We run bomb-disposal training and public demonstrations, and we build our own field equipment. We need a tracked manipulator robot that drives up to a suspect object indoors, picks it up off the floor and carries it away while the operator watches by radio. Trainees stand around it, so they must see its electronics with the housing shut. It also shows an inert dummy rocket up near the camera, which the instructor tilts by remote and trainees take off by hand.

One slap from above must stop tracks and arm and hold them there, even on a ramp, and the hand must not drop its load. Floors are dry. Two people lift the robot into a van.

It must take our camera, a round bullet 55 mm across and 110 mm long with its own video transmitter, and our charger (25.2 V, 3 A, 5.5 x 2.5 mm barrel plug). We are a small machine and sheet-metal workshop with no welder, and can't make moulds or dies for this product.

| Need | Target or limit |
|---|---|
| Yearly volume | 10 |
| Mass, ready to drive | at most 30 kg |
| Width / length over the tracks | at most 650 / 900 mm |
| Payload at full reach | 0.3 kg |
| Pick-up from the floor | 600 mm ahead of the tracks |
| Objects | flat items; rounds of 60 to 90 mm |
| Speed | at least 0.35 m/s |
| Ramp / door sill | 20 deg / 50 mm |
| Session on one charge | 45 min of mixed work |
| Supply | 24 V |
| Camera height / view to each side | at least 750 mm / 130 deg |
| Rocket tilt | level to 70 deg |

## Design

I start with the floor, because it shapes the tracks. A track with its end wheels on the ground is simplest. But the front idler with its belt has a radius of 38.5 mm, so a 50 mm sill would meet it above its centre and the robot would only push. I therefore lift both ends. The drive axle goes to 227 mm and the idler to 244 mm, and the belt rises at about 49 deg in front, so a sill meets a slope. Ground contact is 460 mm, between x 80 and 540 from the drive axle.

**Keeping the hull level under a long arm**

The claw works up to 1.4 m ahead of the middle of the tracks, where one degree of pitch moves it 25 mm. Separately sprung wheels would let the nose sink each time the arm reaches out. Instead, all six axles of a side sit on one rigid rail, hung from the hull by three trailing arms. The rail can then rise and sink in one motion only.

Three arms on one rail would normally lock it. At 56, 50 and 45 deg their lines nearly meet in one point, so over the 12 mm of damper travel the misfit is a few hundredths of a millimetre, which the bushes' play takes. The price is that single wheels don't follow a bump.

Six dampers a side push with 43 N each (5 N/mm x 8 mm + 3 N), 258 N in all. They carry the robot's weight, 22 x 9.81 / 2 = 108 N a side, and what is left over tightens the belt to an estimated 175 N. The idler rests against the rear ends of its slots, so reverse pull can't draw it back. Its own spring only follows when the suspension lets belt go.

**Drive**

On a 20 deg ramp the robot needs 22 x 9.81 x sin 20 = 74 N, plus rolling drag. A 22-tooth T10 pulley has a pitch radius of 35 mm, so a motor rated at 5 N m pulls 143 N, and two pull 286 N. At 120 rpm the speed is 2 x 220 = 440 mm/s. The spring brake's 0.14 N m becomes about 7 N m behind the 51:1 gearbox, against 1.3 N m per track on the ramp.

Each motor is 147 mm long. The two lie on one axis inside a 400 mm hull, which leaves 106 mm between their tails for cables and sets the robot's width. The pulley runs on its own two bearings and takes torque through a loose hexagon hub, so belt pull never reaches the gearbox's shaft.

**An arm that holds without power**

The heaviest case is the upper arm at its lowest, 30 deg up, with forearm and hand level. With the load at 1.06 m and my mass estimates (hand 0.35 kg, forearm 0.3, upper arm with its actuator 1.3), the shoulder carries about 11 N m and the elbow about 4.6.

A geared motor in the joint would need its own brake to hold that after a stop, and the servos I use further out are rated at only 1.2 N m. I choose linear actuators whose screws lock themselves. The shoulder's 1,300 N acts on a lever of 32 mm at that lowest position, its worst, and gives 41 N m. The elbow's 900 N on at least 22 mm gives 19.8 N m.

The controller limits a jammed actuator to a fifth over its rating, 1,560 N, and that case sizes the structure. On the 68 mm crank it bends the two 25 x 20 x 2 tubes with at most 106 N m, which is under 70 MPa even where the tie plate's screws pierce them. The 8 mm pin across the 36 mm gap between them sees about 236 MPa. Stainless 303 would yield there, so the three arm pins are 42CrMo4. The short clevis pins can stay stainless, at about 100 MPa. The shoulder pin is drawn in stainless too, but its bearings sit 15 mm outside the tubes' middles. If both walls of a tube share the load, it sees about 234 MPa, so it must become 42CrMo4 as well.

Tipping is checked coarsely. If all 2.25 kg of arm and load hung 1.2 m ahead of the front wheels, the other 20 kg would need their centre only 135 mm behind those wheels. Motors and battery put it well behind that.

Wrist pitch, wrist roll and gripper each have a bus servo. Pitch needs about 0.65 N m of the rated 1.2. One claw is driven and turns the other through gear teeth cut in the plates. At the fingertips, 115 mm out, each claw presses with 1.2 / (2 x 0.115) = 5.2 N. Rubber at a friction of 0.5 then holds 5.2 N against a load of 2.9 N. Each claw is a V for rounds that ends in a flat tip for thin things.

**Camera, rocket and housing**

A folded metal housing would be tougher, but nobody could see in. The hood is cemented from clear 4 mm acrylic, with an 8 mm lid that carries a 75 mm PVC pipe as the mast. A mast on the deck would be stiffer, but would stand where the boards are. The camera's axis comes to 876 mm, on a panning servo. A second servo tilts a 4 mm rod, and the dummy hangs on it by two open clips.

A bare rod's end could hit the eye of a trainee who bends down to the rocket. So it carries a sintered nylon disc 44 mm across, wider than an eye socket, with 12 mm of soft foam ahead of it, both glued on for good. Solid rubber of that size would weigh about 35 g instead of 9, and after a stop only gear friction holds the tilt. The cap stands 0.5 mm ahead of the dummy's nose, and the rear clip stands on the rod's holder. On a longer rod the dummy would slide forward as soon as the robot drives down a ramp with the rod level. Closed lugs couldn't pass this cap. The clips have 3.7 mm mouths that spring over the rod, so the dummy pulls off sideways, at an estimated 10 N a clip against its weight of 0.5 N.

**Making ten a year**

Nothing may need its own mould or weld. Side plates, hangers, deck and claws are laser-cut flat, so holes and gear teeth cost no extra set-up. Small holes and countersinks are drilled in jigs. Rails and arm are sawn tube, with sleeves inside wherever a screw would crush the walls. Pins, wheels, pulleys and idlers are turned. The wrist mount, palm, switch tower and camera seat have pockets and slanted faces that would take many millings, so they are sintered in nylon. Tray, yoke and idler fork are folded.

Belts, motors, actuators, dampers, servos, bearings, battery and switches are bought.

**Wiring and the stop**

A 22.2 V, 10 Ah pack lies in a tray under the deck, 168 mm above the floor. It feeds a 20 A fuse, the main switch and a contactor. The charger comes in through a diode and its own 4 A fuse.

The stop button stands clear of the lid at 410 mm. It drops the contactor and lets the brakes fall in. The three hand servos stay powered but lose their data line, so they hold their last position. The head's servos lose power and stand on gear friction alone. Whether that carries the boom is still to be measured; if it sinks, the tilt servo must keep its power as the hand's do.

Cables leave through slots that are open below, so the hood lifts off the harness after four screws and one mast plug.

**Assembly and service**

The deck, boards and cross bars come first. Then each side goes on from the inner plate outward: motor, suspension, pulley, belt, outer plate. With the idler's slide bushes out, a jack bolt draws it back 18 mm and the belt goes over it last. The tray, the finished arm and the hood follow. The dummy slides onto its rod before the cap is glued on, and the fuses go in at the end.

**Check against the brief**

- Mass: met on an estimate of 22 kg, or 11 kg for each of two people; to be weighed. Two hand holes have round grips and 52 mm of clear opening.
- Width and length: met, 558 mm over the screw heads and 796 mm.
- Payload: met at the shortest levers of shoulder and elbow.
- Floor pick-up: met, about 750 mm ahead with the hand pointing down.
- Objects: met. The V holds rounds from 46 mm, and the open tips pass 104 mm at their narrowest.
- Speed: met, 0.44 m/s at 24 V and about 0.37 m/s when the pack is down to 20 V.
- Ramp: pull and brakes met; tipping to be tested. Sill: to be tested.
- Session: both track motors and both actuators at rated current draw 12 A, which gives 50 min. Servos and logic add to that, but mixed work never runs everything at once; to be tested.
- 24 V supply: met, 20 to 25.2 V. Fit of the camera: met, 55 x 110 mm; I assumed that it runs on 5 V, which the buyer has to confirm. Charger: met, though the diode's voltage drop leaves the pack a little short of full.
- Camera: met, 876 mm and 150 deg to each side.
- Radio: the camera sends its own picture and a 2.4 GHz module takes the orders; range with both on is to be tested.
- Rocket tilt: met, 0 to 80 deg.
- Stop: brakes and self-locking screws can hold tracks and arm, and the hand keeps its power; the circuit is to be tested.
- Visible electronics, dry floors, ten a year without moulds, dies or welds: met, except that the belt's maker must still say whether its guide lugs need a mould.

These weak spots remain. At the motors' peak torque in reverse, the pull of 286 N exceeds the belt's tension. I estimate 4 mm of slack where 4.9 mm would let the belt jump, so this needs a test. If it jumps, the motors' 9 A limit must come down in reverse. With the elbow fully stretched, the forearm can touch the camera in the shoulder's last degree, so the controller must bar that corner, which isn't in the model yet. The mast may sway on its acrylic lid: the stress in lid and cemented joints must be worked out before release, and an aluminium plate added under the lid, or acrylic strips cemented along the joints, wherever it is too high. Nothing is sealed against rain.

design.py (build123d, millimetres) builds the pieces and their assembly, and ends with product, the parts list, where each made piece names the folder of its shop programs. Its other words: bodies: what moves as one, the first standing still; joins: how the copies of a body hold; joints: a tree, each at 0 in the pose drawn; stops: copies that meet at the end of a range; loops: pins that close a linkage; couples: gears, screws, belts and cables; rolls: how it runs on the floor; springs: their two ends; cables: drawn only; order: each copy with the way it comes from, and how far; show: about six seconds of the product at work; along: threaded on before the wire is fixed; yearly: how many are made in a year; spec: the ratings, loads, sizes and flows of such a product; drives: what moves each axis; tools: tool points with their payload. Part 1 of 4:

FILE: design.py
"""Tracked EOD manipulator robot. X forward, Z up, zero on the floor under the middle of the rear axle."""
import math
from collections import defaultdict

from build123d import *


# ---------------------------------------------------------------- fasteners and fits
CLEAR = {2.5: 2.9, 3: 3.4, 4: 4.5, 5: 5.5, 6: 6.6}  # clearance holes, ISO 273 medium
PITCH = {2.5: 0.45, 3: 0.5, 4: 0.7, 5: 0.8, 6: 1}  # ISO coarse threads
BUTTON_HEAD = {2.5: (4.7, 1.4, 1.5), 3: (5.7, 1.65, 2), 4: (7.6, 2.2, 2.5), 5: (9.5, 2.75, 3)}  # ISO 7380: across, high, key
SUNK_HEAD = 9  # ISO 10642 M4
LOCK_NUTS = {3: (5.5, 2.4, 4), 4: (7, 3.2, 5), 6: (10, 5.2, 7)}  # ISO 10511: across flats, hexagon, high
BOLT_HEAD = (10, 4)  # ISO 4017 M6: across flats, high
WASHERS = {4: (12, 4.3, 1), 5: (10, 5.3, 1)}  # outside, bore, thick: ISO 7093 M4, ISO 7089 M5
WASHER_T = WASHERS[4][2]
CLINCH_D, CLINCH_HIGH, CLINCH_HOLE, CLINCH_SHANK = 7.9, 2, 5.4, 0.9  # self-clinching nut M4
BEARINGS = {"F626": (6, 10.2, 19, 6), "608": (8, 12.5, 22, 7), "6001": (12, 17.1, 28, 8), "6804": (20, 23.8, 32, 7)}  # bore, inner ring, outside, width
BEARING_FLANGE = (22, 1.5)  # of the F626
SEAT_FIT, JOURNAL_FIT, SLIDING_FIT = 0.02, 0.004, -0.01  # interference: one ring of each bearing is tight (seat N7, journal k5) and the other slides (H7, g6)
CRUSH_D, CRUSH_BORE, CRUSH_HOLE = 8, 5, 8.2  # sleeves that keep a screw from crushing a tube
BUSH_OD, BUSH_LONG, BUSH_FLANGE, BUSH_LIP = 10, 5.5, 15, 1
PIVOT = 8  # every pivot is reamed to 8 H7
PIN = PIVOT - 0.04
PIN_THREAD = 9  # depth of the M4 threads in the ends of the pins
LEAD_IN, EDGE, RIM, FLARE = 0.4, 0.3, 0.8, 1  # chamfers
PRESS, WHEEL_PRESS = 0.025, 0.02  # interference of a pressed bush, H7/s6, and of a road wheel, H7/r6
SHOULDER_PIN, SPACER_BORE = PIVOT - 0.01, PIVOT + 0.1
PLAY = 0.1  # end float of a pivot, each side

# ---------------------------------------------------------------- track units
GAUGE = 476
TRACK_GAP = 70  # between the side plates
PLATE_T = 3
DRIVE_AXLE = (0, 227)
IDLER_AXLE = (717, 244)
TAIL_R, NOSE_R, NECK_R = 40, 26, 20
PLATE_TOP, PLATE_RISE_X = 257, 600
PLATE_HEEL, PLATE_KNEE = (20, 201), (604, 183)  # ends of the lower edge
OUTER_WINDOW = [(229, 246), (229, 227), (431, 222), (431, 246)]
INNER_WINDOW = [(215, 245), (215, 229), (260, 229), (260, 245)]
FRAME_X = (62, 198, 459, 597)  # spacers and cross bars
SPACER, SPACER_Z = 20, 248
SPACER_SCREWS, SPACER_SCREW_Z = 10, IDLER_AXLE[1]
SPACER_THREAD, HANGER_TOP, HANGER_END, HANGER_PILOT = 11, 218, 12, 10  # the hangers have holes that clear the heads of the cross bars' screws
TAB_R, TAB_ROOT = 8, 15
HANGER_GAP = TRACK_GAP - 2 * PLATE_T
SLEEVE_X, SLEEVE_HOLE, SLEEVE_SPIGOT = (84, 220, 437, 575), 8, 2.8

BELT_W, BELT_PITCH, BELT_TEETH = 60, 10, 187  # T10, ISO 17396, toothed on both faces
BELT_LAND, TOOTH_HIGH, TOOTH_ROOT, TOOTH_TIP = 1, 2.5, 5.3, 3.5
BELT_HALF = BELT_LAND + TOOTH_HIGH
GUIDE_W, GUIDE_T, GUIDE_HIGH, GUIDE_TAPER = 27, 4, 9, 1  # a lug on each inner tooth: the row fills the gap between the road wheels, and the belt bends freely between its lugs
GUIDE_PLAY, SPACER_NOTCH = 0.5, 6  # the lugs' way through pulley, idler and spacers
GUIDE_ROOM = GUIDE_W + 2 * GUIDE_PLAY
PULLEY_TEETH, PULLEY_W = 22, 66
PULLEY_PITCH_R = PULLEY_TEETH * BELT_PITCH / (2 * math.pi)
PULLEY_GROOVE_D = round(2 * (PULLEY_PITCH_R - BELT_LAND - GUIDE_HIGH - GUIDE_PLAY))
GAP_DEEP, GAP_TOP, GAP_FLOOR = 2.8, 6.2, 3.8  # T10 tooth gap
PULLEY_RECESS, PULLEY_RELIEF, PULLEY_CORE, PULLEY_HUB = 48, 27, 22, 21
HUB_FLATS, HUB_LONG, HUB_FLOAT, HUB_SCREW = 16, 16, 0.15, 3  # the hexagon hub floats in the pulley, so the gearbox takes torque only
IDLER_D, IDLER_FLANGE_D, IDLER_W, IDLER_FLANGE_T = 63, 68, 64, 1.5
IDLER_CORE, IDLER_FIT = 24, 0.08  # acetal grows nine times as much as steel when warm, so its bearing seats are tighter
IDLER_GROOVE_D = IDLER_D + 2 * (TOOTH_HIGH - GUIDE_HIGH - GUIDE_PLAY)
IDLER_SEAT, IDLER_RING, IDLER_RING_BORE, IDLER_RING_T = 30, 16, 12.1, 2.5  # to each bearing's outer face, and the ring between it and the fork
AXLE_COLLAR, AXLE_THREAD = 15, 11
STUB_COLLAR_T, STUB_SPIGOT = 3, 2.8
TAKE_UP = (0, 12)  # the idler rests on the rear ends of its slots, so a reverse pull can't draw it back; it moves forward only to take up what the suspension lets go
SLIDE_D, SLIDE_BORE, SLIDE_LONG, SLIDE_PLAY = 8, 5.2, 3.5, 0.3  # bushes on the idler's axle, in slots of the side plates
FORK_T, FORK_BEND, FORK_W, FORK_REACH, FORK_PRONG = 2, 2, 34, 39, 10
FORK_SPAN, FORK_SLOT = TRACK_GAP - 2 * SLIDE_PLAY, BEARINGS["6001"][0] + 0.2
SEAT_HIGH, SEAT_BORE, SEAT_DEEP = 30, 23, 10  # the front spacer seats the spring
TAKE_UP_SPRING = (22, 3, 14, 110)  # outside, wire, active coils, free length: 8.6 N/mm and 250 N as fitted, which keeps 110 N in the belt at full bump
TAKE_UP_FITTED = IDLER_AXLE[0] - FORK_REACH - (FRAME_X[-1] + SPACER / 2 - SEAT_DEEP)
SPRING_GUIDE, GUIDE_THREAD, JACK_BOLT = (14, 55), 12, 120  # with the bushes out, the bolt's nut draws the idler back 18 mm, and the belt goes over it last

MOTOR_D, GEARBOX_LONG, CAN_LONG, BRAKE_LONG, ENCODER_LONG = 42, 50, 67, 16, 14
MOTOR_LONG = GEARBOX_LONG + CAN_LONG + BRAKE_LONG + ENCODER_LONG
MOTOR_PILOT, MOTOR_PILOT_HIGH, MOTOR_PCD, MOTOR_THREAD = 25, 1.8, 35, 11
PILOT_D = MOTOR_PILOT - 0.04
MOTOR_SHAFT, MOTOR_SHAFT_LONG, MOTOR_COLLAR = 10, 34, 14
KEY_W, KEY_LONG, KEY_TOP, KEYWAY_TOP = 3, 14, 6.2, 6.4  # DIN 6885, from the axis
FLANGE_D, FLANGE_T, FLANGE_BORE, FLANGE_STEP_D, FLANGE_STEP, FLANGE_PILOT = 46, 4, 13.5, 23, 1.5, 1

# ---------------------------------------------------------------- suspension
WHEEL_D, WHEEL_W, WHEEL_BORE = 42, 22, 5
WHEEL_HUB_D, WHEEL_HUB = 9, 1.5
WHEEL_COLLAR, WHEEL_LAND, WHEEL_PILOT, WHEEL_FLOAT = 8.5, 10, 4.9, 0.15  # on the axle; the block floats so much to each side
WHEEL_DISH_D, WHEEL_DISH = 32, 1.5
WHEEL_HOLES, WHEEL_HOLE, WHEEL_PCD = 6, 7, 21
WHEEL_Z = 2 * BELT_HALF + WHEEL_D / 2
BOGIE_X, BOGIE_PITCH, BOGIE_Z, WHEELBASE = 135, 175, 86, 110
RAIL, RAIL_WALL, RAIL_LONG, RAIL_DROP = 25, 2, 496, 8  # one square tube carries all six axles of a side; its top lies RAIL_DROP under the pivots
RAIL_Z = BOGIE_Z - RAIL_DROP - RAIL / 2
RAIL_HOLES, RAIL_HOLE, RAIL_HOLE_PITCH = 3, 4, 16
BLOCK_W, BLOCK_T, BLOCK_SCREWS, BLOCK_THREAD = 30, RAIL - 2 * BEARING_FLANGE[1], 20, 11
BLOCK_TOP = RAIL_Z - RAIL / 2 - WHEEL_Z
BLOCK_R = 13  # its lower end clears the belt's lugs
WHEEL_SEAT = RAIL / 2 + WHEEL_FLOAT  # from the middle of an axle to each bearing's outer face
EAR_BASE, EAR_TOP, EAR_SIDE, EAR_HIGH = 32, 12, 1, 9
LINK_LONG, LINK_END, LINK_T = 63, 8, 2  # the link plates double the rail's sides between the stations, where the axle blocks' sleeves pierce it
SWING_LONG, SWING_W, SWING_EYE, SWING_T, SWING_GAP = 108, 16, 18, 5, 44
SWING_ANGLES = (56, 50, 45)
DAMPER_ANGLES = (112, 106, 101)
DAMPER_LONG, DAMPER_SPACING = 96, 36  # their 43 N each carry the robot and hold the belt at 175 N, more than the motor's rated pull of 143 N
DAMPER_SAG, DAMPER_BUMP, DAMPER_PISTON, DAMPER_GLAND = 8, 12, (8, 3), 2  # travel out and in from there
DAMPER_EYE, DAMPER_EYE_W, DAMPER_CAP, DAMPER_TUBE, DAMPER_ROD = 13, 8, 16, 11, 3
DAMPER_SEAT = (24, 78)  # the spring lies between these, from the upper eye
SPRING_OD, SPRING_WIRE, SPRING_COILS = 15, 1.8, 10
COLLAR_D = 12  # shoulders of the pins, and spacers
EYE_SPACER = 9.9
SWING_COLLAR, DAMPER_COLLAR = SWING_GAP - 2 * (BUSH_LIP + 2 * PLAY), DAMPER_SPACING - DAMPER_EYE_W - 2 * PLAY

# ---------------------------------------------------------------- deck, battery and box
CROSS_BAR, CROSS_Z, CROSS_THREAD = 16, 208, 16
CROSS_LONG = GAUGE - TRACK_GAP - 2 * PLATE_T
DECK_T = 3
DECK_Z = CROSS_Z + CROSS_BAR / 2
DECK_TOP = DECK_Z + DECK_T
DECK_W, DECK_TAIL, DECK_TAPER_X, DECK_NOSE = CROSS_LONG - 1, 45, 560, 724
DECK_SCREW_Y = 140
HAND_HOLE, HAND_HOLE_AT = (120, 56), (335, 152)
HANDLE_D, HANDLE_SCREWS, HANDLE_INSET = 20, 80, 6  # a round grip under each hand hole's inner rim
HANDLE_Y = HAND_HOLE_AT[1] - HAND_HOLE[1] / 2 - HANDLE_INSET
GROMMET_AT, GROMMET_HOLE, GROMMET_BORE, GROMMET_D, GROMMET_LIP = (165, -35), 20, 15, 25, 2
DIODE_AT, DIODE, DIODE_TAB, DIODE_LEGS = (134, 50), (10, 16, 4.6), (6.6, 2.6), (13, 5.08, 2.7)  # TO-220F, cooled by the deck; its tab: long, thick; its legs: long, apart, high
STOP_D, SWITCH_D, FUSE_D, CHARGE_D = 16, 12, 14, 12
SWITCH_CASE, FUSE_DEEP, CHARGE_DEEP = (16, 29, 22), 32, 18.5
STOP_RISE, STOP_HEAD, STOP_TRAVEL, SWITCH_THROW = 27, (30, 14), 4, 24
STOP_COLLAR, STOP_COLLAR_HIGH, STOP_STEM, STOP_BUSH, STOP_PANEL, STOP_NUT_HIGH = 20, 5, 0.82 * STOP_D, 9.5, 2, 4
STOP_DEEP, STOP_BLOCK, STOP_TAB = 28, (8.8, 17.8), (2.8, 0.5, 6)
CONTACTOR_AT, CONTACTOR, CONTACTOR_TAB, BLADES = (178, 16), (28, 28, 26), 22, 16
REGULATOR_AT, REGULATOR, REGULATOR_SCREWS = (114, 15), (36, 56, 16), 68
BATTERY, BATTERY_X = (140, 136, 40), 277  # it lies against the second cross bar
PACK_PLUG, PACK_PLUG_AT, PACK_POLES = (16, 16, 8), (GROMMET_AT[1], 186), 7.2  # XT60, on the pack's rear face
TRAY_X, TRAY_LONG, TRAY_W, TRAY_DEEP, TRAY_T, TRAY_BEND, TRAY_FLANGE = 245, 208, 140, 45.5, 2, 2, 32  # shuts in the pack, its plug and its leads
TRAY_SCREWS, TRAY_PLAY = (160, 192), 0.5
TRAY_WALL_LONG, TRAY_LIP, TRAY_LIP_W = TRAY_LONG - 4 * TRAY_T, TRAY_T + TRAY_DEEP - TRAY_PLAY, TRAY_W - 4 * TRAY_T
PAD, PAD_FREE = (80, 110), 8  # foam, squeezed by 30% to the gap over the battery

BOX_X, BOX_LONG, BOX_W, BOX_HIGH, BOX_T = 153, 186, 174, 156, 4
LID_T = 8  # thick enough to carry the mast
LID_TOP = DECK_TOP + BOX_HIGH + LID_T
CLEAT, CLEAT_W, CLEAT_LONG, CLEAT_INSET, CLEAT_DECK_SCREWS, CLEAT_WALL_SCREWS = 16, 20, 100, 14, 50, 80
WALL_PORT = (60, 100)  # cable slot in each end wall and behind the tower: width, height
TOWER_AT, TOWER = (120, 112), (45, 56, BOX_HIGH + LID_T)  # carries the switches on the hood's left; its top is level with the lid, so the whole stop button stands above it
TOWER_WALL, TOWER_FLOOR, TOWER_R, TOWER_SCREWS = 3, 5, 8, (24, 36)
STOP_X, PANEL_X, SWITCH_Z, FUSE_Z, CHARGE_FUSE_Z, CHARGE_Z = -3, 3, 112, 80, 54, 28  # on the tower's top, and in its rear wall
BOARD_X, BOARD, BOARD_T, BOARD_R, BOARD_POSTS = 146, (152, 140), 2, 3, (142, 128)
BOARD_BAY = (20, 112)  # in each board's front edge, between the posts: room for the plugs, and for their cables to turn inside the hood
BOARD_FRONT = BOARD[0] / 2 - BOARD_BAY[0]
POST_LOW, POST_HIGH, POST_STUD, POST_FLATS = 65, 30, 6, 5.5
BOARD_Z = [DECK_TOP + POST_LOW + level * (POST_HIGH + BOARD_T) for level in range(3)]
AERIAL_AT, AERIAL_D, AERIAL_LONG, AERIAL_STUD = (-69, -51), 7, 60, 6  # on the control board
POLE, WIRE_HIGH = 5, 4  # between a plug's leads; a lead's height over its board
PLUS_POLE, MINUS_POLE = -1, 1  # the sides, along Y, of plus and ground in the boards' XT60, XT30 and supply sockets
DRIVE_SOCKETS = {"supply": (38, 11), "link": (40, -11), "motor A": (38, -42), "motor B": (38, 42), "signals": (-49, -62)}  # all keyed, and entered from the edge
CONTROL_SOCKETS = {"track board": (16, -62), "arm board": (-32, -62), "mast": (41, -44), "logic supply": (38, -22), "lamps": (45, 10), "wrist": (41, 30), "gripper": (41, 46),
                   "contactor": (40, 59), "stop button": (20, 59), "regulator": (-48, 55)}
RADIO_AT, RADIO_SOCKET = (-40, -22), (-34, -15)  # the module and its aerial socket
PEG_D, PEG_AHEAD, PEG_SPAN = 3, 10.05, 12.6  # Molex Mini-Fit Jr. 5569: from the middle of its pins, and between the two pegs of the eight-pole socket
MOTOR_SOCKET, MOTOR_PLUG, PLUG_NOSE, PLUG_LATCH = (12.8, 18, 10), (11, 18, 9.6), (9, 16, 8), (14, 3.4, 1.6)  # that socket, and its plug 5557 outside and inside it
FIT_PITCH, FIT_ROWS, FIT_PIN, FIT_HOLE, FIT_TAIL = 4.2, 5.5, 1, 1.8, 3  # the socket's pins
SOCKET_MOUTH = PEG_AHEAD + 6.6
TRIM_WALL, TRIM_LIP = 1, 3  # edging of the cable slots
CLIP_W, CLIP_T, CLIP_FOOT = 10, 1.2, {5: 10.5, 10: 13, 12: 14}  # P-clips: from the bundle to the screw, by the bundle's size
LOOM_CLIPS, LEAD_CLIP = [(430, 66), (630, 66)], (388, -10)  # the arm's loom and the shoulder actuator's lead on the deck
MAST_PLUG_AT, LAMP_PLUG_AT = (246, 165), (318, 190)
LAMP_CLIP = (480, 186)
LAMP_D, LAMP_RISE, LAMP_FROM, LAMP_TO, LAMP_FOOT, LAMP_LENS, LAMP_BEZEL = 22, 12, 9, 39, (14, 2), (18, 2), 1  # each work lamp stands ahead of a front deck screw, which holds it
TIE_BAND, TIE_THICK, TIE_LOOP = 4.8, 1, (9, 4.2)
FORE_TIES = (150, 375)
HAND_PLUG = (20, 8.6, 4)  # joins both servo leads, under the forearm's outer tie
SLACK_RUN, LEAD_SLEEVE = ((408, -22, -16), (470, -28, -12)), (6, 4.2, 34, 13)  # the gripper's lead under the forearm; its sleeve: outside, bore, long, from the start of that run
UPPER_TIES = (170, 360)

# ---------------------------------------------------------------- arm
BASE_T, BASE_W, BASE_TAIL, BASE_SCREW_Y = 5, 110, 405, 40
NOSE_BOLT_X, NOSE_BOLT_Y = 716, (-30, 0, 30)
SHOULDER = (692, 246)
CHEEK_W, CHEEK_T, CHEEK_TOP, CHEEK_HOLE, CHEEK_SCREWS, CHEEK_THREAD, RING_T = 30, 13, 15, 16, 20, 8, 1.5
CHEEK_FOOT = SHOULDER[1] - DECK_TOP - BASE_T
UPPER_ARM, UPPER_ANGLE = 465, 108
ARM_TUBE, ARM_WALL, ARM_GAP, ARM_ENDS = (25, 20), 2, 36, 12
ARM_W = ARM_GAP + 2 * ARM_TUBE[1]
ARM_FLOAT = 0.6  # the arm's pins are longer than it is wide, so that their screws never nip the eyes between the tubes
ARM_ROW = (ARM_GAP + ARM_TUBE[1]) / 2  # middle of a tube
CHEEK_Y = ARM_W / 2 + RING_T
SHOULDER_LEVER, ELBOW_FOOT = 68, 222  # actuator pins along the upper arm
TIE_AT, TIE_W, TIE_T = 126, 28, 3
PLUG_AT, PLUG = 48, (22, 14, 10)
FOREARM, FOREARM_ANGLE, FORE_TUBE, FORE_TAIL, FORE_END = 504, -21, 20, 14, 456
ELBOW_BUSH, ELBOW_COLLAR = 12, 15
ELBOW_LEVER = (44, -22)  # rod pin, along and across the forearm
WEDGE_HEEL, WEDGE_KNEE, WEDGE_END, WEDGE_TAIL, WEDGE_SCREWS, WEDGE_SLOT_END, WEDGE_CORNER = 35, 70, 102, 9, (79, 92), 64, 5
ANCHOR = (446, 268)  # rear pin of the shoulder actuator, whose stroke ends 10 mm short of dead centre
ANCHOR_FOOT = ANCHOR[1] - DECK_TOP - BASE_T
ANCHOR_HEEL, ANCHOR_TOE, ANCHOR_SLOT, ANCHOR_SCREWS = 38, 22, 13, (-28, -2)
CLEVIS_W, CLEVIS_SLOT, CLEVIS_R = 24, 16.4, 9
SHOULDER_ACTUATOR, ELBOW_ACTUATOR = (205, 100, 1300, 7), (198, 85, 900, 10)  # pin to pin drawn in, stroke; greatest force in N and speed in mm/s
ACT_EYE, ACT_TUBE, ACT_CAP, ACT_CAP_LONG, ACT_NOSE = 16, 29, 31, 16, 14
ACT_CASE, ACT_CASE_FROM, ACT_CASE_TO, ACT_OFFSET, ACT_MOTOR, ACT_MOTOR_TO = 34, 12, 36, 33, 31, 110

SERVO, SERVO_NOSE = (40, 20, 34), 10  # case; its output stands SERVO_NOSE from the front
SERVO_HOLES = [(x, y) for x in (-14, -24) for y in (-6, 6)]  # M2.5 in both faces
SERVO_DIAGONAL = SERVO_HOLES[::3]
SERVO_THREAD = 7
HORN_D, HORN_T, HORN_NECK, HORN_NECK_D, HORN_PCD = 20, 3, 2.5, 8, 14
HORN_BOSS, HORN_PILOT = (4, 1.5), 4.3  # the horn's centring boss, and the hole that takes it
SERVO_FACE = SERVO[2] / 2
HORN_FACE = SERVO_FACE + HORN_NECK + HORN_T
WRIST_RISE, WRIST_SHIFT, HAND_ANGLE = 12, 10, -4  # wrist axis above the forearm's line; pitch servo to the left
MOUNT_PLUG, MOUNT_BOLT, MOUNT_LEG, PRINT_PLAY = 30, 16, 3, 0.2
MOUNT_NEST = (3, 1.6)  # walls round the servo's tail: long, thick
YOKE_T, YOKE_BEND, YOKE_W, YOKE_REACH = 2, 2, 22, 19
YOKE_PLAY = 0.5  # the yoke is so much wider than the horns, and the idler horn slides out on its pin to meet it
YOKE_HALF, YOKE_SHIFT = HORN_FACE + YOKE_PLAY / 2, WRIST_SHIFT + YOKE_PLAY / 2
PALM_BACK = 4.5
PALM_X = YOKE_REACH + SERVO_FACE + HORN_FACE + PALM_BACK + SERVO[1] / 2  # wrist axis to the claws' pivots
CLAW_MODULE, CLAW_TEETH, CLAW_BACKLASH = 2, 20, 0.2
CLAW_SPAN = CLAW_MODULE * CLAW_TEETH
CLAW_T, CLAW_HUB, CLAW_W = 2, 24, 8
CLAW_SHUT = [(44, -2), (80, 16), (104, -14), (123, -14)]  # a claw's middle line when shut, ahead of the pivot and outward: a V, then a flat fingertip
POST_D, POST_THREAD = 5, 6
GRIP_T, GRIP_PROUD = 4, 2  # rubber on the inner face of each claw plate, proud of its edge
CLAW_RANGE = (-9, 20)
GRIP_CENTRE = 76

# ---------------------------------------------------------------- mast, head and boom
MAST_X, MAST_D, MAST_WALL, MAST_TOP = 190, 75, 2.3, 748  # PVC-U pipe dn 75 to GB/T 5836.1: outside 75 to 75.3, wall 2.3 to 2.7
SOCKET_D, SOCKET_HIGH = 81, 44
SOCKET_FLOOR, SOCKET_PCD, SOCKET_BORE = 12, 54, 25
SOCKET_SEAT, CAP_PLUG_D = MAST_D + 0.4, MAST_D - 2 * MAST_WALL - 1
MAST_FOOT = LID_TOP + SOCKET_FLOOR
MAST_PORT, MAST_PORT_Z = 14, 685
CAP_T = 6
CAP_PLUG, CAP_ROOF, CAP_BORE = 54, 12, 50
CAP_SCREWS = [(270, 730), (90, 730), (245, 703), (65, 703)]  # round the mast, height
HEAD_Z = MAST_TOP + CAP_T
HEAD_T, HEAD_SLOT, FOOT_SCREWS = 2, 10, [(-18, 0), (18, 0)]
HEAD_OUTLINE = [(-30, 0), (36, 0), (36, 34), (16, 38), (34, 74), (-30, 74), (-17, 38), (-30, 34)]  # from the mast's axis and the cap
TILT_AT = (22, 20)
SHELF_T, SHELF_Z, SHELF_ENDS, SHELF_SCREWS = 8, 32, (-30, 36), (-7, 7)
HEAD_CHEEK_SCREWS = [(x, z + SHELF_T / 2) for z in (0, SHELF_Z) for x in SHELF_SCREWS]
PAN_Z = HEAD_Z + SHELF_Z + SHELF_T + SERVO_FACE
CAMERA_D, CAMERA_FRONT, CAMERA_BACK, CAMERA_FACE, LENS_D, CAMERA_PLUG_AT = 55, 50, 60, 44, 14, -34
CAMERA_RISE, CAMERA_DIP, CAMERA_PAN = 43, 18, -62  # axis above the horn; degrees
STRAP_T, STRAP_W, STRAP_SPAN, STRAP_SCREWS, STRAP_DROP = 5, 22, 106, 88, 20
LINER, LINER_SQUEEZE = (14, 3), 0.6  # rubber pad in the strap's crown
SADDLE_T, SADDLE_FOOT, SADDLE_FLOOR = 4, 28, 3
BOOM_ANGLE, BOOM_RANGE, BOOM_Y, BOOM_T = 62, 80, 58, 3
HOLDER_FROM, HOLDER_TO, HOLDER_DEEP, HOLDER_WALL, HOLDER_BRIDGE = 18, 60, 20, 4.5, 5
GLUE_GAP = 0.15  # a side, in printed seats
ROD_D, ROD_DROP, ROD_FROM, ROD_TO = 4, 19, 22, 293.5  # along the boom from its pivot; its cap stands 0.5 ahead of the rocket's nose
ROD_CAP, ROD_CAP_HUB, ROD_CAP_SEAT, ROD_PAD = (44, 3), (10, 9), 10, (50, 12)  # across, long: a disc wider than an eye socket, its hub, and the foam ahead of it
ROCKET_D, ROCKET_WALL, ROCKET_DROP, ROCKET_SPIGOT = 30, 1.2, 20, 12
ROCKET_TAIL, ROCKET_BODY, ROCKET_NOSE, ROCKET_TIP = -32, 25, 186, 292
LUG_D, LUG_FOOT, LUG_MOUTH, LUGS = 6.8, 4, 3.7, [(HOLDER_TO, 6), (158, 6)]  # open clips, whose mouths spring over the rod
VENT_D, VENT_AT, VENT_ANGLE = 3, 156, 225  # in the rocket's body
FINS, FIN_T = 3, 2.4
FIN_OUTLINE = [(14, 55), (14, 6), (24, -13), (32, -13), (32, 14)]  # from the axis and the tail

BASE = (Align.CENTER, Align.CENTER, Align.MIN)
HANG = (Align.CENTER, Align.CENTER, Align.MAX)
ALONG_X, ALONG_Y = (0, 90, 0), (90, 0, 0)


# ================================================================ geometry
def polar(length, angle, start=(0, 0)):
    return start[0] + length * math.cos(math.radians(angle)), start[1] + length * math.sin(math.radians(angle))


def heading(a, b):
    return math.degrees(math.atan2(b[1] - a[1], b[0] - a[0]))


def touch(point, centre, radius, hand):
    """Where the tangent from point meets a circle; hand picks one of the two."""
    return polar(radius, heading(centre, point) + hand * math.degrees(math.acos(radius / math.dist(point, centre))), centre)


def included(a, b, opposite):
    """The angle between sides a and b of a triangle."""
    return math.degrees(math.acos((a * a + b * b - opposite * opposite) / (2 * a * b)))


def circle_of(count, diameter, first=45):
    return [polar(diameter / 2, first + 360 * k / count) for k in range(count)]


def seat_of(number, tight=SEAT_FIT):
    """Diameter and depth of the bore that holds a bearing."""
    return BEARINGS[number][2] - tight, BEARINGS[number][3]


def journal_of(number, tight=SLIDING_FIT):
    """Diameter and length of the shaft in a bearing."""
    return BEARINGS[number][0] + tight, BEARINGS[number][3]


def rims(shape, radius):
    return [e for e in shape.edges().filter_by(GeomType.CIRCLE) if abs(e.radius - radius) < 1e-4]


def end_rims(shape, radius):
    """The circles of that radius in the two end faces of a round piece."""
    box = shape.bounding_box()
    return [e for e in rims(shape, radius) if min(abs(e.center().Z - z) for z in (box.min.Z, box.max.Z)) < 1e-3]


def corners(sketch, *points):
    return [min(sketch.vertices(), key=lambda v: math.dist((v.X, v.Y), p)) for p in points]


def open_slot(width, long):
    """From a round floor at the origin along +X, to a flared mouth so far away."""
    half = [(0, width / 2), (long - 2 * FLARE, width / 2), (long + 2 * FLARE, width / 2 + 2 * FLARE)]
    with BuildSketch() as slot:
        Circle(width / 2)
        Polygon(*[(x, -y) for x, y in half], *half[::-1], align=None)
    return slot.sketch


def plate_edge(x):
    """Height of the side plates' lower edge."""
    return PLATE_HEEL[1] + (x - PLATE_HEEL[0]) * (PLATE_KNEE[1] - PLATE_HEEL[1]) / (PLATE_KNEE[0] - PLATE_HEEL[0])


BOGIES = [(BOGIE_X + k * BOGIE_PITCH, BOGIE_Z) for k in range(3)]
SWING_PIVOTS = [polar(SWING_LONG, angle, foot) for foot, angle in zip(BOGIES, SWING_ANGLES)]
DAMPER_PIVOTS = [polar(DAMPER_LONG, angle, foot) for foot, angle in zip(BOGIES, DAMPER_ANGLES)]
HORN_HOLES = circle_of(4, HORN_PCD)
CLAW_LINE = [polar(math.hypot(*point), heading((0, 0), point) - CLAW_RANGE[0]) for point in CLAW_SHUT]
CLAW_POSTS = [*CLAW_LINE[:2], CLAW_LINE[-1]]
SPACER_HOLES = [(x + end * SPACER_SCREWS / 2, SPACER_SCREW_Z) for x in FRAME_X for end in (-1, 1)]
SLEEVES, CROSS_ENDS = [(x, CROSS_Z) for x in SLEEVE_X], [(x, CROSS_Z) for x in FRAME_X]
MOTOR_HOLES = circle_of(4, MOTOR_PCD)
POST_PLACES = [(i * BOARD_POSTS[0] / 2, j * BOARD_POSTS[1] / 2) for i in (-1, 1) for j in (-1, 1)]
CLEAT_X = [BOX_X + end * (BOX_LONG / 2 - BOX_T - CLEAT_INSET) for end in (-1, 1)]
DECK_SCREWS = [(x, side * DECK_SCREW_Y) for x in FRAME_X for side in (-1, 1)]
BASE_SCREWS = [(x, side * BASE_SCREW_Y) for x in FRAME_X[2:] for side in (-1, 1)]
NOSE_BOLTS = [(NOSE_BOLT_X, y) for y in NOSE_BOLT_Y]
CLEAT_SCREWS = [(x, side * CLEAT_DECK_SCREWS / 2) for x in CLEAT_X for side in (-1, 1)]
TRAY_HOLES = [(i * TRAY_SCREWS[0] / 2, j * TRAY_SCREWS[1] / 2) for i in (-1, 1) for j in (-1, 1)]
TOWER_HOLES = [(i * TOWER_SCREWS[0] / 2, j * TOWER_SCREWS[1] / 2) for i in (-1, 1) for j in (-1, 1)]
HANDLE_HOLES = [(HAND_HOLE_AT[0] + end * HANDLE_SCREWS / 2, side * HANDLE_Y) for end in (-1, 1) for side in (-1, 1)]
CONTACTOR_SCREW = (CONTACTOR_AT[0], CONTACTOR_AT[1] + CONTACTOR_TAB)
REGULATOR_HOLES = [(REGULATOR_AT[0], REGULATOR_AT[1] + side * REGULATOR_SCREWS / 2) for side in (-1, 1)]
CLIP_SCREWS = [(x, y + CLIP_FOOT[size]) for size, (x, y) in ((10, LOOM_CLIPS[0]), (10, LOOM_CLIPS[1]), (5, LEAD_CLIP))] + [(LAMP_CLIP[0], side * (LAMP_CLIP[1] - CLIP_FOOT[5])) for side in (-1, 1)]
MOTOR_CLIP = (CLEAT_X[0], -CLIP_FOOT[12])  # on the rear cleat
TRAY_NUTS, DECK_NUTS = [(TRAY_X + x, y) for x, y in TRAY_HOLES], [CONTACTOR_SCREW, *REGULATOR_HOLES, *CLIP_SCREWS]
BASE_SUNK = [(SHOULDER[0] + i * CHEEK_SCREWS / 2, j * (CHEEK_Y + CHEEK_T / 2)) for i in (-1, 1) for j in (-1, 1)] + [(ANCHOR[0] + x, 0) for x in ANCHOR_SCREWS]
FLANGE_SEAT = TRACK_GAP / 2 - FLANGE_T - FLANGE_STEP  # from the middle of the track to the inner bearing's outer face
STUB_SEAT = TRACK_GAP / 2 - STUB_COLLAR_T  # and to the outer bearing's
IDLER_COLLAR = 2 * (IDLER_SEAT - BEARINGS["6001"][3] - PLAY)
STATIONS, LINK_X = [x - BOGIES[1][0] for x, _ in BOGIES], [end * BOGIE_PITCH / 2 for end in (-1, 1)]  # from the middle of the rail
RAIL_SLEEVES = [(station + x + end * BLOCK_SCREWS / 2, side) for station in STATIONS for x, side in ((0, -1), (-WHEELBASE / 2, 1), (WHEELBASE / 2, 1)) for end in (-1, 1)]  # and the side of each screw's head
RAIL_HOLE_X = [station + (k - RAIL_HOLES // 2) * RAIL_HOLE_PITCH for station in STATIONS for k in range(RAIL_HOLES)]
LINK_PINS = [x + end * LINK_LONG / 2 for x in LINK_X for end in (-1, 1)]
MOTOR_SOCKETS, FIT_COLUMNS = [DRIVE_SOCKETS["motor A"], DRIVE_SOCKETS["motor B"]], [(k - 1.5) * FIT_PITCH for k in range(4)]

# The belt's pitch line runs anticlockwise round these, seen from the right.
BELT_WHEELS = [(DRIVE_AXLE, PULLEY_PITCH_R), ((BOGIES[0][0] - WHEELBASE / 2, WHEEL_Z), WHEEL_D / 2 + BELT_HALF),
               ((BOGIES[2][0] + WHEELBASE / 2, WHEEL_Z), WHEEL_D / 2 + BELT_HALF), (IDLER_AXLE, IDLER_D / 2 + BELT_HALF)]
BELT_NORMALS = [heading(a, b) - math.degrees(math.acos((ra - rb) / math.dist(a, b))) for (a, ra), (b, rb) in zip(BELT_WHEELS, BELT_WHEELS[1:] + BELT_WHEELS[:1])]


def belt_stretches():
    """Wraps and free runs in turn: (length, centre, radius, normal at the start, is a wrap)."""
    for k, (centre, radius) in enumerate(BELT_WHEELS):
        after, next_radius = BELT_WHEELS[(k + 1) % 4]
        yield math.radians((BELT_NORMALS[k] - BELT_NORMALS[k - 1]) % 360) * radius, centre, radius, BELT_NORMALS[k - 1], True
        yield math.sqrt(math.dist(centre, after) ** 2 - (radius - next_radius) ** 2), centre, radius, BELT_NORMALS[k], False


BELT_LONG = sum(stretch[0] for stretch in belt_stretches())


def on_belt(along, out):
    """The point so far along the pitch line and so far outside it."""
    along %= BELT_LONG
    for length, centre, radius, normal, wrap in belt_stretches():
        if along <= length + 1e-9:
            return polar(radius + out, normal + math.degrees(along / radius), centre) if wrap else polar(along, normal + 90, polar(radius + out, normal, centre))
        along -= length


def pulley_outline():
    """Section of the T10 pulley bar, with a gap on +X."""
    tip = PULLEY_PITCH_R - BELT_LAND
    gap = [(tip, -GAP_TOP), (tip - GAP_DEEP, -GAP_FLOOR), (tip - GAP_DEEP, GAP_FLOOR), (tip, GAP_TOP)]
    return [polar(r, 360 * k / PULLEY_TEETH + math.degrees(width / 2 / r)) for k in range(PULLEY_TEETH) for r, width in gap]


# ================================================================ made pieces: track units
def side_plate_outline(window):
    heel = (DRIVE_AXLE[0] + TAIL_R / 2, PLATE_TOP)
    rise = (PLATE_RISE_X, PLATE_TOP)
    with BuildSketch() as outline:
        Polygon(heel, PLATE_HEEL, PLATE_KNEE, touch(PLATE_KNEE, IDLER_AXLE, NOSE_R, 1), touch(rise, IDLER_AXLE, NOSE_R, -1), rise, align=None)
        with Locations(DRIVE_AXLE):
            Circle(TAIL_R)
        with Locations(IDLER_AXLE):
            Circle(NOSE_R)
        fillet(corners(outline, (TAIL_R, PLATE_TOP), (TAIL_R, PLATE_HEEL[1]), PLATE_KNEE), NECK_R)
        with BuildSketch(mode=Mode.SUBTRACT) as opening:
            Polygon(*window, align=None)
            fillet(opening.vertices(), PLATE_T / 2)
        with Locations((IDLER_AXLE[0] + sum(TAKE_UP) / 2, IDLER_AXLE[1])):  # its ends stop the idler
            SlotOverall(TAKE_UP[1] - TAKE_UP[0] + SLIDE_D, SLIDE_D + SLIDE_PLAY, mode=Mode.SUBTRACT)
    return outline.sketch


def make_outer_plate():
    """The right one; +Z is outside."""
    with BuildPart() as plate:
        extrude(side_plate_outline(OUTER_WINDOW), amount=PLATE_T / 2, both=True)
        with Locations(DRIVE_AXLE):
            Hole(PIVOT / 2)
        with Locations(*[(x, z, PLATE_T / 2) for x, z in SPACER_HOLES + SLEEVES]):
            CounterSinkHole(CLEAR[4] / 2, SUNK_HEAD / 2, PLATE_T, 90)
    return plate.part


def make_left_outer_plate():
    with BuildPart() as plate:
        add(mirror(make_outer_plate(), Plane.XY, mode=Mode.PRIVATE))
    return plate.part


def make_inner_plate():
    with BuildPart() as plate:
        extrude(side_plate_outline(INNER_WINDOW), amount=PLATE_T / 2, both=True)
        with Locations(DRIVE_AXLE):  # gear motor's pilot and screws
            Hole(MOTOR_PILOT / 2)
            with Locations(*MOTOR_HOLES):
                Hole(CLEAR[4] / 2)
        with Locations(*SPACER_HOLES, *SLEEVES):
            Hole(CLEAR[4] / 2)
        with Locations(*CROSS_ENDS):
            Hole(CLEAR[5] / 2)
    return plate.part


def make_hanger_plate():
    rear, front = FRAME_X[0] - HANGER_END, FRAME_X[-1] + HANGER_END
    with BuildPart() as hanger:
        with BuildSketch() as outline:
            Polygon((rear, HANGER_TOP), (rear, plate_edge(rear)), (front, plate_edge(front) + 3), (front, HANGER_TOP), align=None)  # behind the side plate
            fillet(outline.vertices(), PLATE_T)
            for pivot in SWING_PIVOTS + DAMPER_PIVOTS:
                left, right = [(pivot[0] + end * TAB_ROOT, plate_edge(pivot[0]) + 6) for end in (-1, 1)]
                Polygon(left, touch(left, pivot, TAB_R, 1), touch(right, pivot, TAB_R, -1), right, align=None)
                with Locations(pivot):
                    Circle(TAB_R)
        extrude(amount=PLATE_T / 2, both=True)
        with Locations(*SWING_PIVOTS, *DAMPER_PIVOTS):
            Hole(CLEAR[4] / 2)
        with Locations(*CROSS_ENDS):
            Hole(HANGER_PILOT / 2)
        with Locations(*SLEEVES):
            Hole(SLEEVE_HOLE / 2)
    return hanger.part


def make_plate_spacer():
    with BuildPart() as spacer:
        Box(SPACER, SPACER, TRACK_GAP)
        with Locations(*[Plane((end * SPACER_SCREWS / 2, SPACER_SCREW_Z - SPACER_Z, side * TRACK_GAP / 2), z_dir=(0, 0, side)) for end in (-1, 1) for side in (-1, 1)]):
            Hole(4 / 2, SPACER_THREAD)
        with Locations((0, SPACER / 2)):
            Box(SPACER, 2 * SPACER_NOTCH, GUIDE_ROOM, mode=Mode.SUBTRACT)
    return spacer.part


def make_spring_seat():
    """The front spacer; the take-up's spring leaves it along +Z."""
    with BuildPart() as seat:
        Box(TRACK_GAP, SEAT_HIGH, SPACER)
        with Locations((0, 0, SPACER / 2)):
            CounterBoreHole(CLEAR[6] / 2, SEAT_BORE / 2, SEAT_DEEP)
        chamfer(end_rims(seat.part, SEAT_BORE / 2), LEAD_IN)
        with Locations(*[Plane((side * TRACK_GAP / 2, 0, end * SPACER_SCREWS / 2), z_dir=(side, 0, 0)) for end in (-1, 1) for side in (-1, 1)]):
            Hole(4 / 2, SPACER_THREAD)
    return seat.part


def sleeve(outside, bore, length):
    with BuildPart() as tube:
        Cylinder(outside / 2, length)
        Hole(bore / 2)
        chamfer(tube.edges().filter_by(GeomType.CIRCLE) if length > bore else tube.edges().filter_by(GeomType.CIRCLE).group_by(Axis.Z)[-1], EDGE)
    return tube.part


def make_hanger_sleeve():
    """Its spigots lie in both hanger plates, and the side plates are screwed to its ends."""
    return pin(HANGER_GAP + 2 * SLEEVE_SPIGOT, SLEEVE_HOLE - 2 * PLAY, HANGER_GAP, deep=SPACER_THREAD)


def guide_groove(floor):
    """The room for the belt's lugs round a pulley."""
    with BuildPart() as room:
        Cylinder(floor, GUIDE_ROOM)
        Hole(floor / 2)
    return room.part


def make_drive_pulley():
    """+Z is the motor's side."""
    (big, big_w), (small, small_w) = seat_of("6804"), seat_of("6001")
    with BuildPart() as pulley:
        with BuildSketch():
            Polygon(*pulley_outline(), align=None)
        extrude(amount=PULLEY_W / 2, both=True)
        add(guide_groove(PULLEY_GROOVE_D), mode=Mode.SUBTRACT)
        with Locations((0, 0, PULLEY_W / 2)):
            Hole(PULLEY_RECESS / 2, PULLEY_W / 2 - FLANGE_SEAT)
            Hole(big / 2, PULLEY_W / 2 - FLANGE_SEAT + big_w)
            Hole(PULLEY_RELIEF / 2, PULLEY_W / 2 - PULLEY_HUB)
        with Locations(Plane((0, 0, -PULLEY_W / 2), z_dir=(0, 0, -1))):
            Hole(small / 2, PULLEY_W / 2 - STUB_SEAT + small_w)
            Hole(PULLEY_CORE / 2, PULLEY_W / 2)
        chamfer([max(rims(pulley, r / 2), key=lambda e: abs(e.center().Z)) for r in (big, small)], LEAD_IN)
        with Locations((0, 0, PULLEY_HUB)):
            CounterSinkHole(HUB_FLATS / 2, HUB_FLATS / 2 + FLARE, PULLEY_HUB, 90)
        with BuildSketch():
            RegularPolygon(HUB_FLATS / 2 + HUB_FLOAT, 6, major_radius=False)
        extrude(amount=PULLEY_HUB, mode=Mode.SUBTRACT)
    return pulley.part


def make_drive_hub():
    """Keyed on the motor's shaft, whose end is z = 0, and held by a set screw."""
    with BuildPart() as hub:
        Cylinder(HUB_FLATS / 2 + 2 * FLARE, HUB_LONG, align=BASE)
        chamfer(hub.edges().group_by(Axis.Z)[0], 2 * FLARE + EDGE)
        with BuildSketch():
            RegularPolygon(HUB_FLATS / 2, 6, major_radius=False)
        extrude(amount=HUB_LONG, mode=Mode.INTERSECT)
        Hole(MOTOR_SHAFT / 2)
        chamfer(end_rims(hub.part, MOTOR_SHAFT / 2), LEAD_IN)
        with Locations((KEYWAY_TOP / 2, 0)):
            Box(KEYWAY_TOP, KEY_W, HUB_LONG, align=BASE, mode=Mode.SUBTRACT)
        with Locations(Plane((0, HUB_FLATS / 2, HUB_LONG / 2), z_dir=(0, 1, 0))):
            Hole(HUB_SCREW / 2, HUB_FLATS / 2)
    return hub.part


def make_motor_flange():
    """Stands on the inner plate at z = 0 and carries the pulley's inner bearing."""
    bore, width = journal_of("6804")
    with BuildPart() as flange:
        Cylinder(FLANGE_D / 2, FLANGE_T, align=BASE)
        Cylinder(FLANGE_STEP_D / 2, FLANGE_T + FLANGE_STEP, align=BASE)
        Cylinder(bore / 2, FLANGE_T + FLANGE_STEP + width, align=BASE)
        Cylinder(PILOT_D / 2, FLANGE_PILOT, align=HANG)
        Hole(FLANGE_BORE / 2)
        chamfer(end_rims(flange.part, bore / 2) + end_rims(flange.part, PILOT_D / 2), LEAD_IN)
        with Locations(*[(x, y, FLANGE_T) for x, y in MOTOR_HOLES]):
            CounterSinkHole(CLEAR[4] / 2, SUNK_HEAD / 2, FLANGE_T, 90)
    return flange.part


def make_stub_axle():
    """Stands on the outer plate at z = 0, with its spigot in the plate's reamed hole."""
    bore, width = journal_of("6001")
    with BuildPart() as stub:
        Cylinder(AXLE_COLLAR / 2, STUB_COLLAR_T - 2 * PLAY, align=BASE)
        Cylinder(bore / 2, STUB_COLLAR_T + width, align=BASE)
        Cylinder(PIN / 2, STUB_SPIGOT, align=HANG)
        chamfer(end_rims(stub.part, bore / 2) + end_rims(stub.part, PIN / 2), LEAD_IN)
        Hole(5 / 2)
    return stub.part


def make_idler():
    outside, width = seat_of("6001", IDLER_FIT)
    with BuildPart() as idler:
        Cylinder(IDLER_D / 2, IDLER_W)
        add(guide_groove(IDLER_GROOVE_D), mode=Mode.SUBTRACT)
        with Locations(Plane((0, 0, IDLER_W / 2)), Plane((0, 0, -IDLER_W / 2), z_dir=(0, 0, -1))):
            Cylinder(IDLER_FLANGE_D / 2, IDLER_FLANGE_T, align=HANG)
            Hole(outside / 2, IDLER_W / 2 - IDLER_SEAT + width)
        Hole(IDLER_CORE / 2)
        chamfer(end_rims(idler.part, outside / 2) + end_rims(idler.part, IDLER_FLANGE_D / 2), LEAD_IN)
    return idler.part


def pin(length, diameter=PIN, collar=0, collar_d=COLLAR_D, thread=4, deep=PIN_THREAD):
    """A pin about its middle, tapped in both ends (through, if it is short), with a shoulder between its journals if collar is given."""
    with BuildPart() as shaft:
        Cylinder(diameter / 2, length)
        if collar:
            Cylinder(collar_d / 2, collar)
        chamfer(end_rims(shaft.part, diameter / 2), LEAD_IN)
        with Locations(Plane((0, 0, length / 2)), Plane((0, 0, -length / 2), z_dir=(0, 0, -1))):
            Hole(thread / 2, deep if length > 3 * deep else length)
    return shaft.part


def make_idler_axle():
    return pin(FORK_SPAN, journal_of("6001")[0], IDLER_COLLAR, AXLE_COLLAR, 5, AXLE_THREAD)


def make_idler_ring():
    return sleeve(IDLER_RING, IDLER_RING_BORE, IDLER_RING_T)


def make_slide_bush():
    return sleeve(SLIDE_D, SLIDE_BORE, SLIDE_LONG)


def make_idler_fork():
    """The spring bears on its web at z = 0, and its open legs push the idler's axle along +Z."""
    with BuildPart() as fork:
        add(channel(FORK_SPAN - 2 * FORK_T, FORK_T, FORK_BEND, FORK_REACH + FORK_PRONG, FORK_W))
        with BuildSketch(Plane.YZ):
            with Locations(Location((0, FORK_REACH), 90)):
                add(open_slot(FORK_SLOT, FORK_PRONG))
        extrude(amount=FORK_SPAN / 2, both=True, mode=Mode.SUBTRACT)
        Hole(CLEAR[6] / 2)
    return fork.part


def make_spring_guide():
    """Its tapped end, z = 0, clamps the jack bolt to the fork."""
    across, long = SPRING_GUIDE
    with BuildPart() as guide:
        Cylinder(across / 2, long, align=BASE)
        chamfer(guide.edges().filter_by(GeomType.CIRCLE), FLARE)
        Hole(6 / 2)
        with Locations((0, 0, long)):
            Hole(CLEAR[6] / 2, long - GUIDE_THREAD)
    return guide.part


def make_take_up_spring():
    outside, wire = TAKE_UP_SPRING[:2]
    return ring(outside, outside - 2 * wire, TAKE_UP_FITTED)

# ================================================================ made pieces: suspension
def make_road_wheel():
    """The hub's end, which meets the bearing, is z = 0."""
    with BuildPart() as wheel:
        Cylinder(WHEEL_HUB_D / 2, WHEEL_HUB, align=BASE)
        with Locations((0, 0, WHEEL_HUB)):
            Cylinder(WHEEL_D / 2, WHEEL_W, align=BASE)
        chamfer(rims(wheel, WHEEL_D / 2), RIM)
        with Locations((0, 0, WHEEL_HUB + WHEEL_W)):
            Hole(WHEEL_DISH_D / 2, WHEEL_DISH)
        Hole(WHEEL_BORE / 2)
        chamfer(end_rims(wheel.part, WHEEL_BORE / 2), EDGE)
        with PolarLocations(WHEEL_PCD / 2, WHEEL_HOLES):
            Hole(WHEEL_HOLE / 2)
    return wheel.part


def make_wheel_axle():
    """Each wheel is pressed up to an inner ring, and that up to the collar, so no force passes the balls."""
    journal, width = journal_of("F626", JOURNAL_FIT)
    with BuildPart() as axle:
        Cylinder(WHEEL_COLLAR / 2, 2 * (WHEEL_SEAT - width))
        Cylinder(journal / 2, 2 * (WHEEL_SEAT - EDGE))
        Cylinder((WHEEL_BORE + WHEEL_PRESS) / 2, 2 * (WHEEL_SEAT + WHEEL_LAND))
        Cylinder(WHEEL_PILOT / 2, 2 * (WHEEL_SEAT + WHEEL_HUB + WHEEL_W - WHEEL_DISH))
        chamfer(end_rims(axle.part, WHEEL_PILOT / 2), LEAD_IN)
        chamfer([e for e in rims(axle, journal / 2) if abs(e.center().Z) > WHEEL_SEAT - width / 2], EDGE)
    return axle.part


def make_axle_block():
    outside, _ = seat_of("F626", SLIDING_FIT)
    with BuildPart() as block:
        with BuildSketch():
            Circle(BLOCK_R)
            rear, front = [(end * BLOCK_W / 2, BLOCK_TOP) for end in (-1, 1)]
            Polygon(rear, touch(rear, (0, 0), BLOCK_R, 1), touch(front, (0, 0), BLOCK_R, -1), front, align=None)
        extrude(amount=BLOCK_T / 2, both=True)
        Hole(outside / 2)
        chamfer(end_rims(block.part, outside / 2), LEAD_IN)
        with Locations(*[Plane((end * BLOCK_SCREWS / 2, BLOCK_TOP, 0), z_dir=(0, 1, 0)) for end in (-1, 1)]):
            Hole(4 / 2, BLOCK_THREAD)
    return block.part


def make_pivot_block():
    with BuildPart() as block:
        with BuildSketch():
            Polygon((-EAR_BASE / 2, -RAIL_DROP), (EAR_BASE / 2, -RAIL_DROP), (EAR_BASE / 2, EAR_SIDE), (EAR_TOP / 2, EAR_HIGH), (-EAR_TOP / 2, EAR_HIGH), (-EAR_BASE / 2, EAR_SIDE), align=None)
        extrude(amount=RAIL / 2, both=True)
        Hole(BUSH_OD / 2)
        chamfer(rims(block, BUSH_OD / 2), LEAD_IN)
        with Locations(*[Plane((end * BLOCK_SCREWS / 2, 0, 0), z_dir=(0, 1, 0)) for end in (-1, 1)]):
            Hole(4 / 2)
    return block.part


def box_tube(high, wide, wall, start, end):
    """Rectangular tube along X."""
    with BuildPart() as tube:
        with BuildSketch(Plane.YZ.offset(start)):
            Rectangle(high, wide)
            Rectangle(high - 2 * wall, wide - 2 * wall, mode=Mode.SUBTRACT)
        extrude(amount=end - start)
    return tube.part


def make_bogie_rail():
    with BuildPart() as rail:
        add(box_tube(RAIL, RAIL, RAIL_WALL, -RAIL_LONG / 2, RAIL_LONG / 2))
        for places, hole in ((LINK_PINS, CRUSH_HOLE), (RAIL_HOLE_X, RAIL_HOLE)):
            with Locations(*[(x, 0) for x in places]):
                Hole(hole / 2)
        with Locations(*[Plane((x, side * RAIL / 2, 0), z_dir=(0, side, 0)) for x, side in RAIL_SLEEVES]):
            Hole(CLEAR[4] / 2)
            Hole(CRUSH_HOLE / 2, 2 * RAIL_WALL)
    return rail.part


def crush_sleeve(length):
    """Stands on the tube's far wall, and ends flush with the near one at z = 0."""
    with BuildPart() as sleeve_tube:
        Cylinder(CRUSH_D / 2, length, align=HANG)
        Hole(CRUSH_BORE / 2)
    return sleeve_tube.part


def make_crush_sleeve():
    return crush_sleeve(RAIL - RAIL_WALL)


def make_short_crush_sleeve():
    return crush_sleeve(FORE_TUBE - ARM_WALL)


def make_link_plate():
    with BuildPart() as link:
        with BuildSketch():
            RectangleRounded(LINK_LONG + 2 * LINK_END, RAIL, LINK_T)
        extrude(amount=LINK_T / 2, both=True)
        with GridLocations(LINK_LONG, 0, 2, 1):
            Hole(CLEAR[4] / 2)
    return link.part


def make_swing_bar():
    """The foot is the origin; the bushed eye lies along +X."""
    with BuildPart() as bar:
        with BuildSketch():
            with Locations((SWING_LONG / 2, 0)):
                SlotCenterToCenter(SWING_LONG, SWING_W)
            with Locations((SWING_LONG, 0)):
                Circle(SWING_EYE / 2)
        extrude(amount=SWING_T / 2, both=True)
        Hole(CLEAR[4] / 2)
        with Locations((SWING_LONG, 0)):
            Hole(BUSH_OD / 2)
    return bar.part


def make_swing_pin():
    return pin(HANGER_GAP, collar=SWING_COLLAR)


def make_damper_pin():
    return pin(HANGER_GAP, collar=DAMPER_COLLAR)


def make_foot_pin():
    return pin(SWING_GAP)


def make_link_pin():
    """Shorter than the rail is wide, so that its screws clamp both link plates to the tube."""
    return pin(RAIL - 2 * PLAY, CRUSH_D)


def make_eye_spacer():
    return sleeve(COLLAR_D, SPACER_BORE, EYE_SPACER)


# ================================================================ made pieces: deck, battery tray and box
def make_cross_bar():
    """Along Y, under the deck."""
    with BuildPart() as bar:
        Box(CROSS_BAR, CROSS_LONG, CROSS_BAR)
        with Locations(*[Plane((0, side * CROSS_LONG / 2, 0), z_dir=(0, side, 0)) for side in (-1, 1)]):
            Hole(5 / 2, CROSS_THREAD)
        with Locations(*[(0, side * y) for y in (DECK_SCREW_Y, BASE_SCREW_Y) for side in (-1, 1)]):
            Hole(5 / 2)
    return bar.part


def make_deck():
    edge = [(DECK_TAIL, DECK_W / 2), (DECK_TAPER_X, DECK_W / 2), (DECK_NOSE, BASE_W / 2)]
    with BuildPart() as deck:
        with BuildSketch() as outline:
            Polygon(*[(x, -y) for x, y in edge], *edge[::-1], align=None)
            fillet(outline.vertices(), 5)
            with Locations(*[(HAND_HOLE_AT[0], side * HAND_HOLE_AT[1]) for side in (-1, 1)]):
                RectangleRounded(*HAND_HOLE, 15, mode=Mode.SUBTRACT)
        extrude(amount=DECK_T)
        for places, hole in ((DECK_SCREWS + BASE_SCREWS, CLEAR[5]), (NOSE_BOLTS + CLEAT_SCREWS + HANDLE_HOLES + [(TOWER_AT[0] + y, TOWER_AT[1] - x) for x, y in TOWER_HOLES], CLEAR[4]),
                             ([DIODE_AT] + [(BOARD_X + x, y) for x, y in POST_PLACES], CLEAR[3]), (TRAY_NUTS + DECK_NUTS, CLINCH_HOLE), ([GROMMET_AT], GROMMET_HOLE)):
            with Locations(*places):
                Hole(hole / 2)
    return deck.part


def make_hand_grip():
    """Along X."""
    with BuildPart() as grip:
        Cylinder(HANDLE_D / 2, HAND_HOLE[0], rotation=ALONG_X)
        with GridLocations(HANDLE_SCREWS, 0, 2, 1):
            Hole(4 / 2)
    return grip.part


def tower_wall(z):
    """A place on the outside of the tower's rear wall."""
    return Plane((PANEL_X, -TOWER[1] / 2, z), x_dir=(1, 0, 0), z_dir=(0, -1, 0))


def make_switch_tower():
    """Stands on the deck at z = 0, open toward the slot in the hood's left wall at +X."""
    long, wide, high = TOWER
    with BuildPart() as tower:
        with BuildSketch() as plan:
            Rectangle(long, wide)
            fillet(plan.vertices().group_by(Axis.X)[0], TOWER_R)
        extrude(amount=high)
        with BuildSketch(Plane.XY.offset(TOWER_FLOOR)) as room:
            with Locations((TOWER_WALL, 0)):
                Rectangle(long, wide - 2 * TOWER_WALL)
            fillet(room.vertices().group_by(Axis.X)[0], TOWER_R - TOWER_WALL)
        extrude(amount=high - TOWER_FLOOR - TOWER_WALL, mode=Mode.SUBTRACT)
        with Locations(*[(x, y, TOWER_FLOOR) for x, y in TOWER_HOLES]):
            Hole(CLEAR[4] / 2, TOWER_FLOOR)
        for place, neck in ((Plane((STOP_X, 0, high)), STOP_D), (tower_wall(SWITCH_Z), SWITCH_D), (tower_wall(FUSE_Z), FUSE_D), (tower_wall(CHARGE_FUSE_Z), FUSE_D), (tower_wall(CHARGE_Z), CHARGE_D)):
            with Locations(place):
                Hole(neck / 2 + PRINT_PLAY, TOWER_WALL)
    return tower.part


def channel(width, thickness, radius, high, length):
    """A folded U on z = 0, width inside along X, length along Y."""
    with BuildPart() as folded:
        with BuildSketch(Plane.XZ) as section:
            Rectangle(width + 2 * thickness, high, align=(Align.CENTER, Align.MIN))
            fillet(section.vertices().group_by(Axis.Y)[0], radius + thickness)
            with BuildSketch(mode=Mode.SUBTRACT) as inside:
                with Locations((0, thickness)):
                    Rectangle(width, high, align=(Align.CENTER, Align.MIN))
                fillet(inside.vertices().group_by(Axis.Y)[0], radius)
        extrude(amount=length / 2, both=True)
    return folded.part


def make_battery_tray():
    """A hat section, shut at both ends and notched for the cross bar."""
    wall, brim, high = TRAY_W / 2, TRAY_W / 2 + TRAY_T + TRAY_FLANGE, TRAY_T + TRAY_DEEP
    with BuildPart() as tray:
        with BuildSketch(Plane.YZ) as section:
            half = [(wall + TRAY_T, 0), (wall + TRAY_T, TRAY_DEEP), (brim, TRAY_DEEP), (brim, high), (wall, high), (wall, TRAY_T)]
            Polygon(*half, *[(-y, z) for y, z in half[::-1]], align=None)
            fillet(corners(section, *[(side * y, z) for y, z in (half[0], half[4]) for side in (-1, 1)]), TRAY_BEND + TRAY_T)
            fillet(corners(section, *[(side * y, z) for y, z in (half[1], half[5]) for side in (-1, 1)]), TRAY_BEND)
        extrude(amount=TRAY_WALL_LONG / 2, both=True)
        add(channel(TRAY_LONG, TRAY_T, TRAY_BEND, TRAY_LIP, TRAY_LIP_W))
        with Locations((FRAME_X[1] - TRAY_X, 0, high)):
            Box(CROSS_BAR + 2 * TRAY_PLAY, 2 * brim, CROSS_BAR + TRAY_PLAY, align=HANG, mode=Mode.SUBTRACT)
        with Locations(*[(x, y, high) for x, y in TRAY_HOLES]):
            Hole(CLEAR[4] / 2, TRAY_T)
    return tray.part


def make_battery_pad():
    with BuildPart() as pad:
        with BuildSketch():
            RectangleRounded(*PAD, 8)
        extrude(amount=PAD_FREE)
    return pad.part


def make_box_cleat():
    """Its deck screws stand on x = 0, and the box's wall lies at +X."""
    with BuildPart() as cleat:
        with Locations((CLEAT_INSET - CLEAT_W / 2, 0)):
            Box(CLEAT_W, CLEAT_LONG, CLEAT)
        with GridLocations(0, CLEAT_DECK_SCREWS / 2, 1, 3):  # the middle one takes a cable clip
            Hole(4 / 2)
        with Locations(*[Plane((0, side * CLEAT_WALL_SCREWS / 2, 0), z_dir=(1, 0, 0)) for side in (-1, 1)]):
            Hole(4 / 2)
    return cleat.part
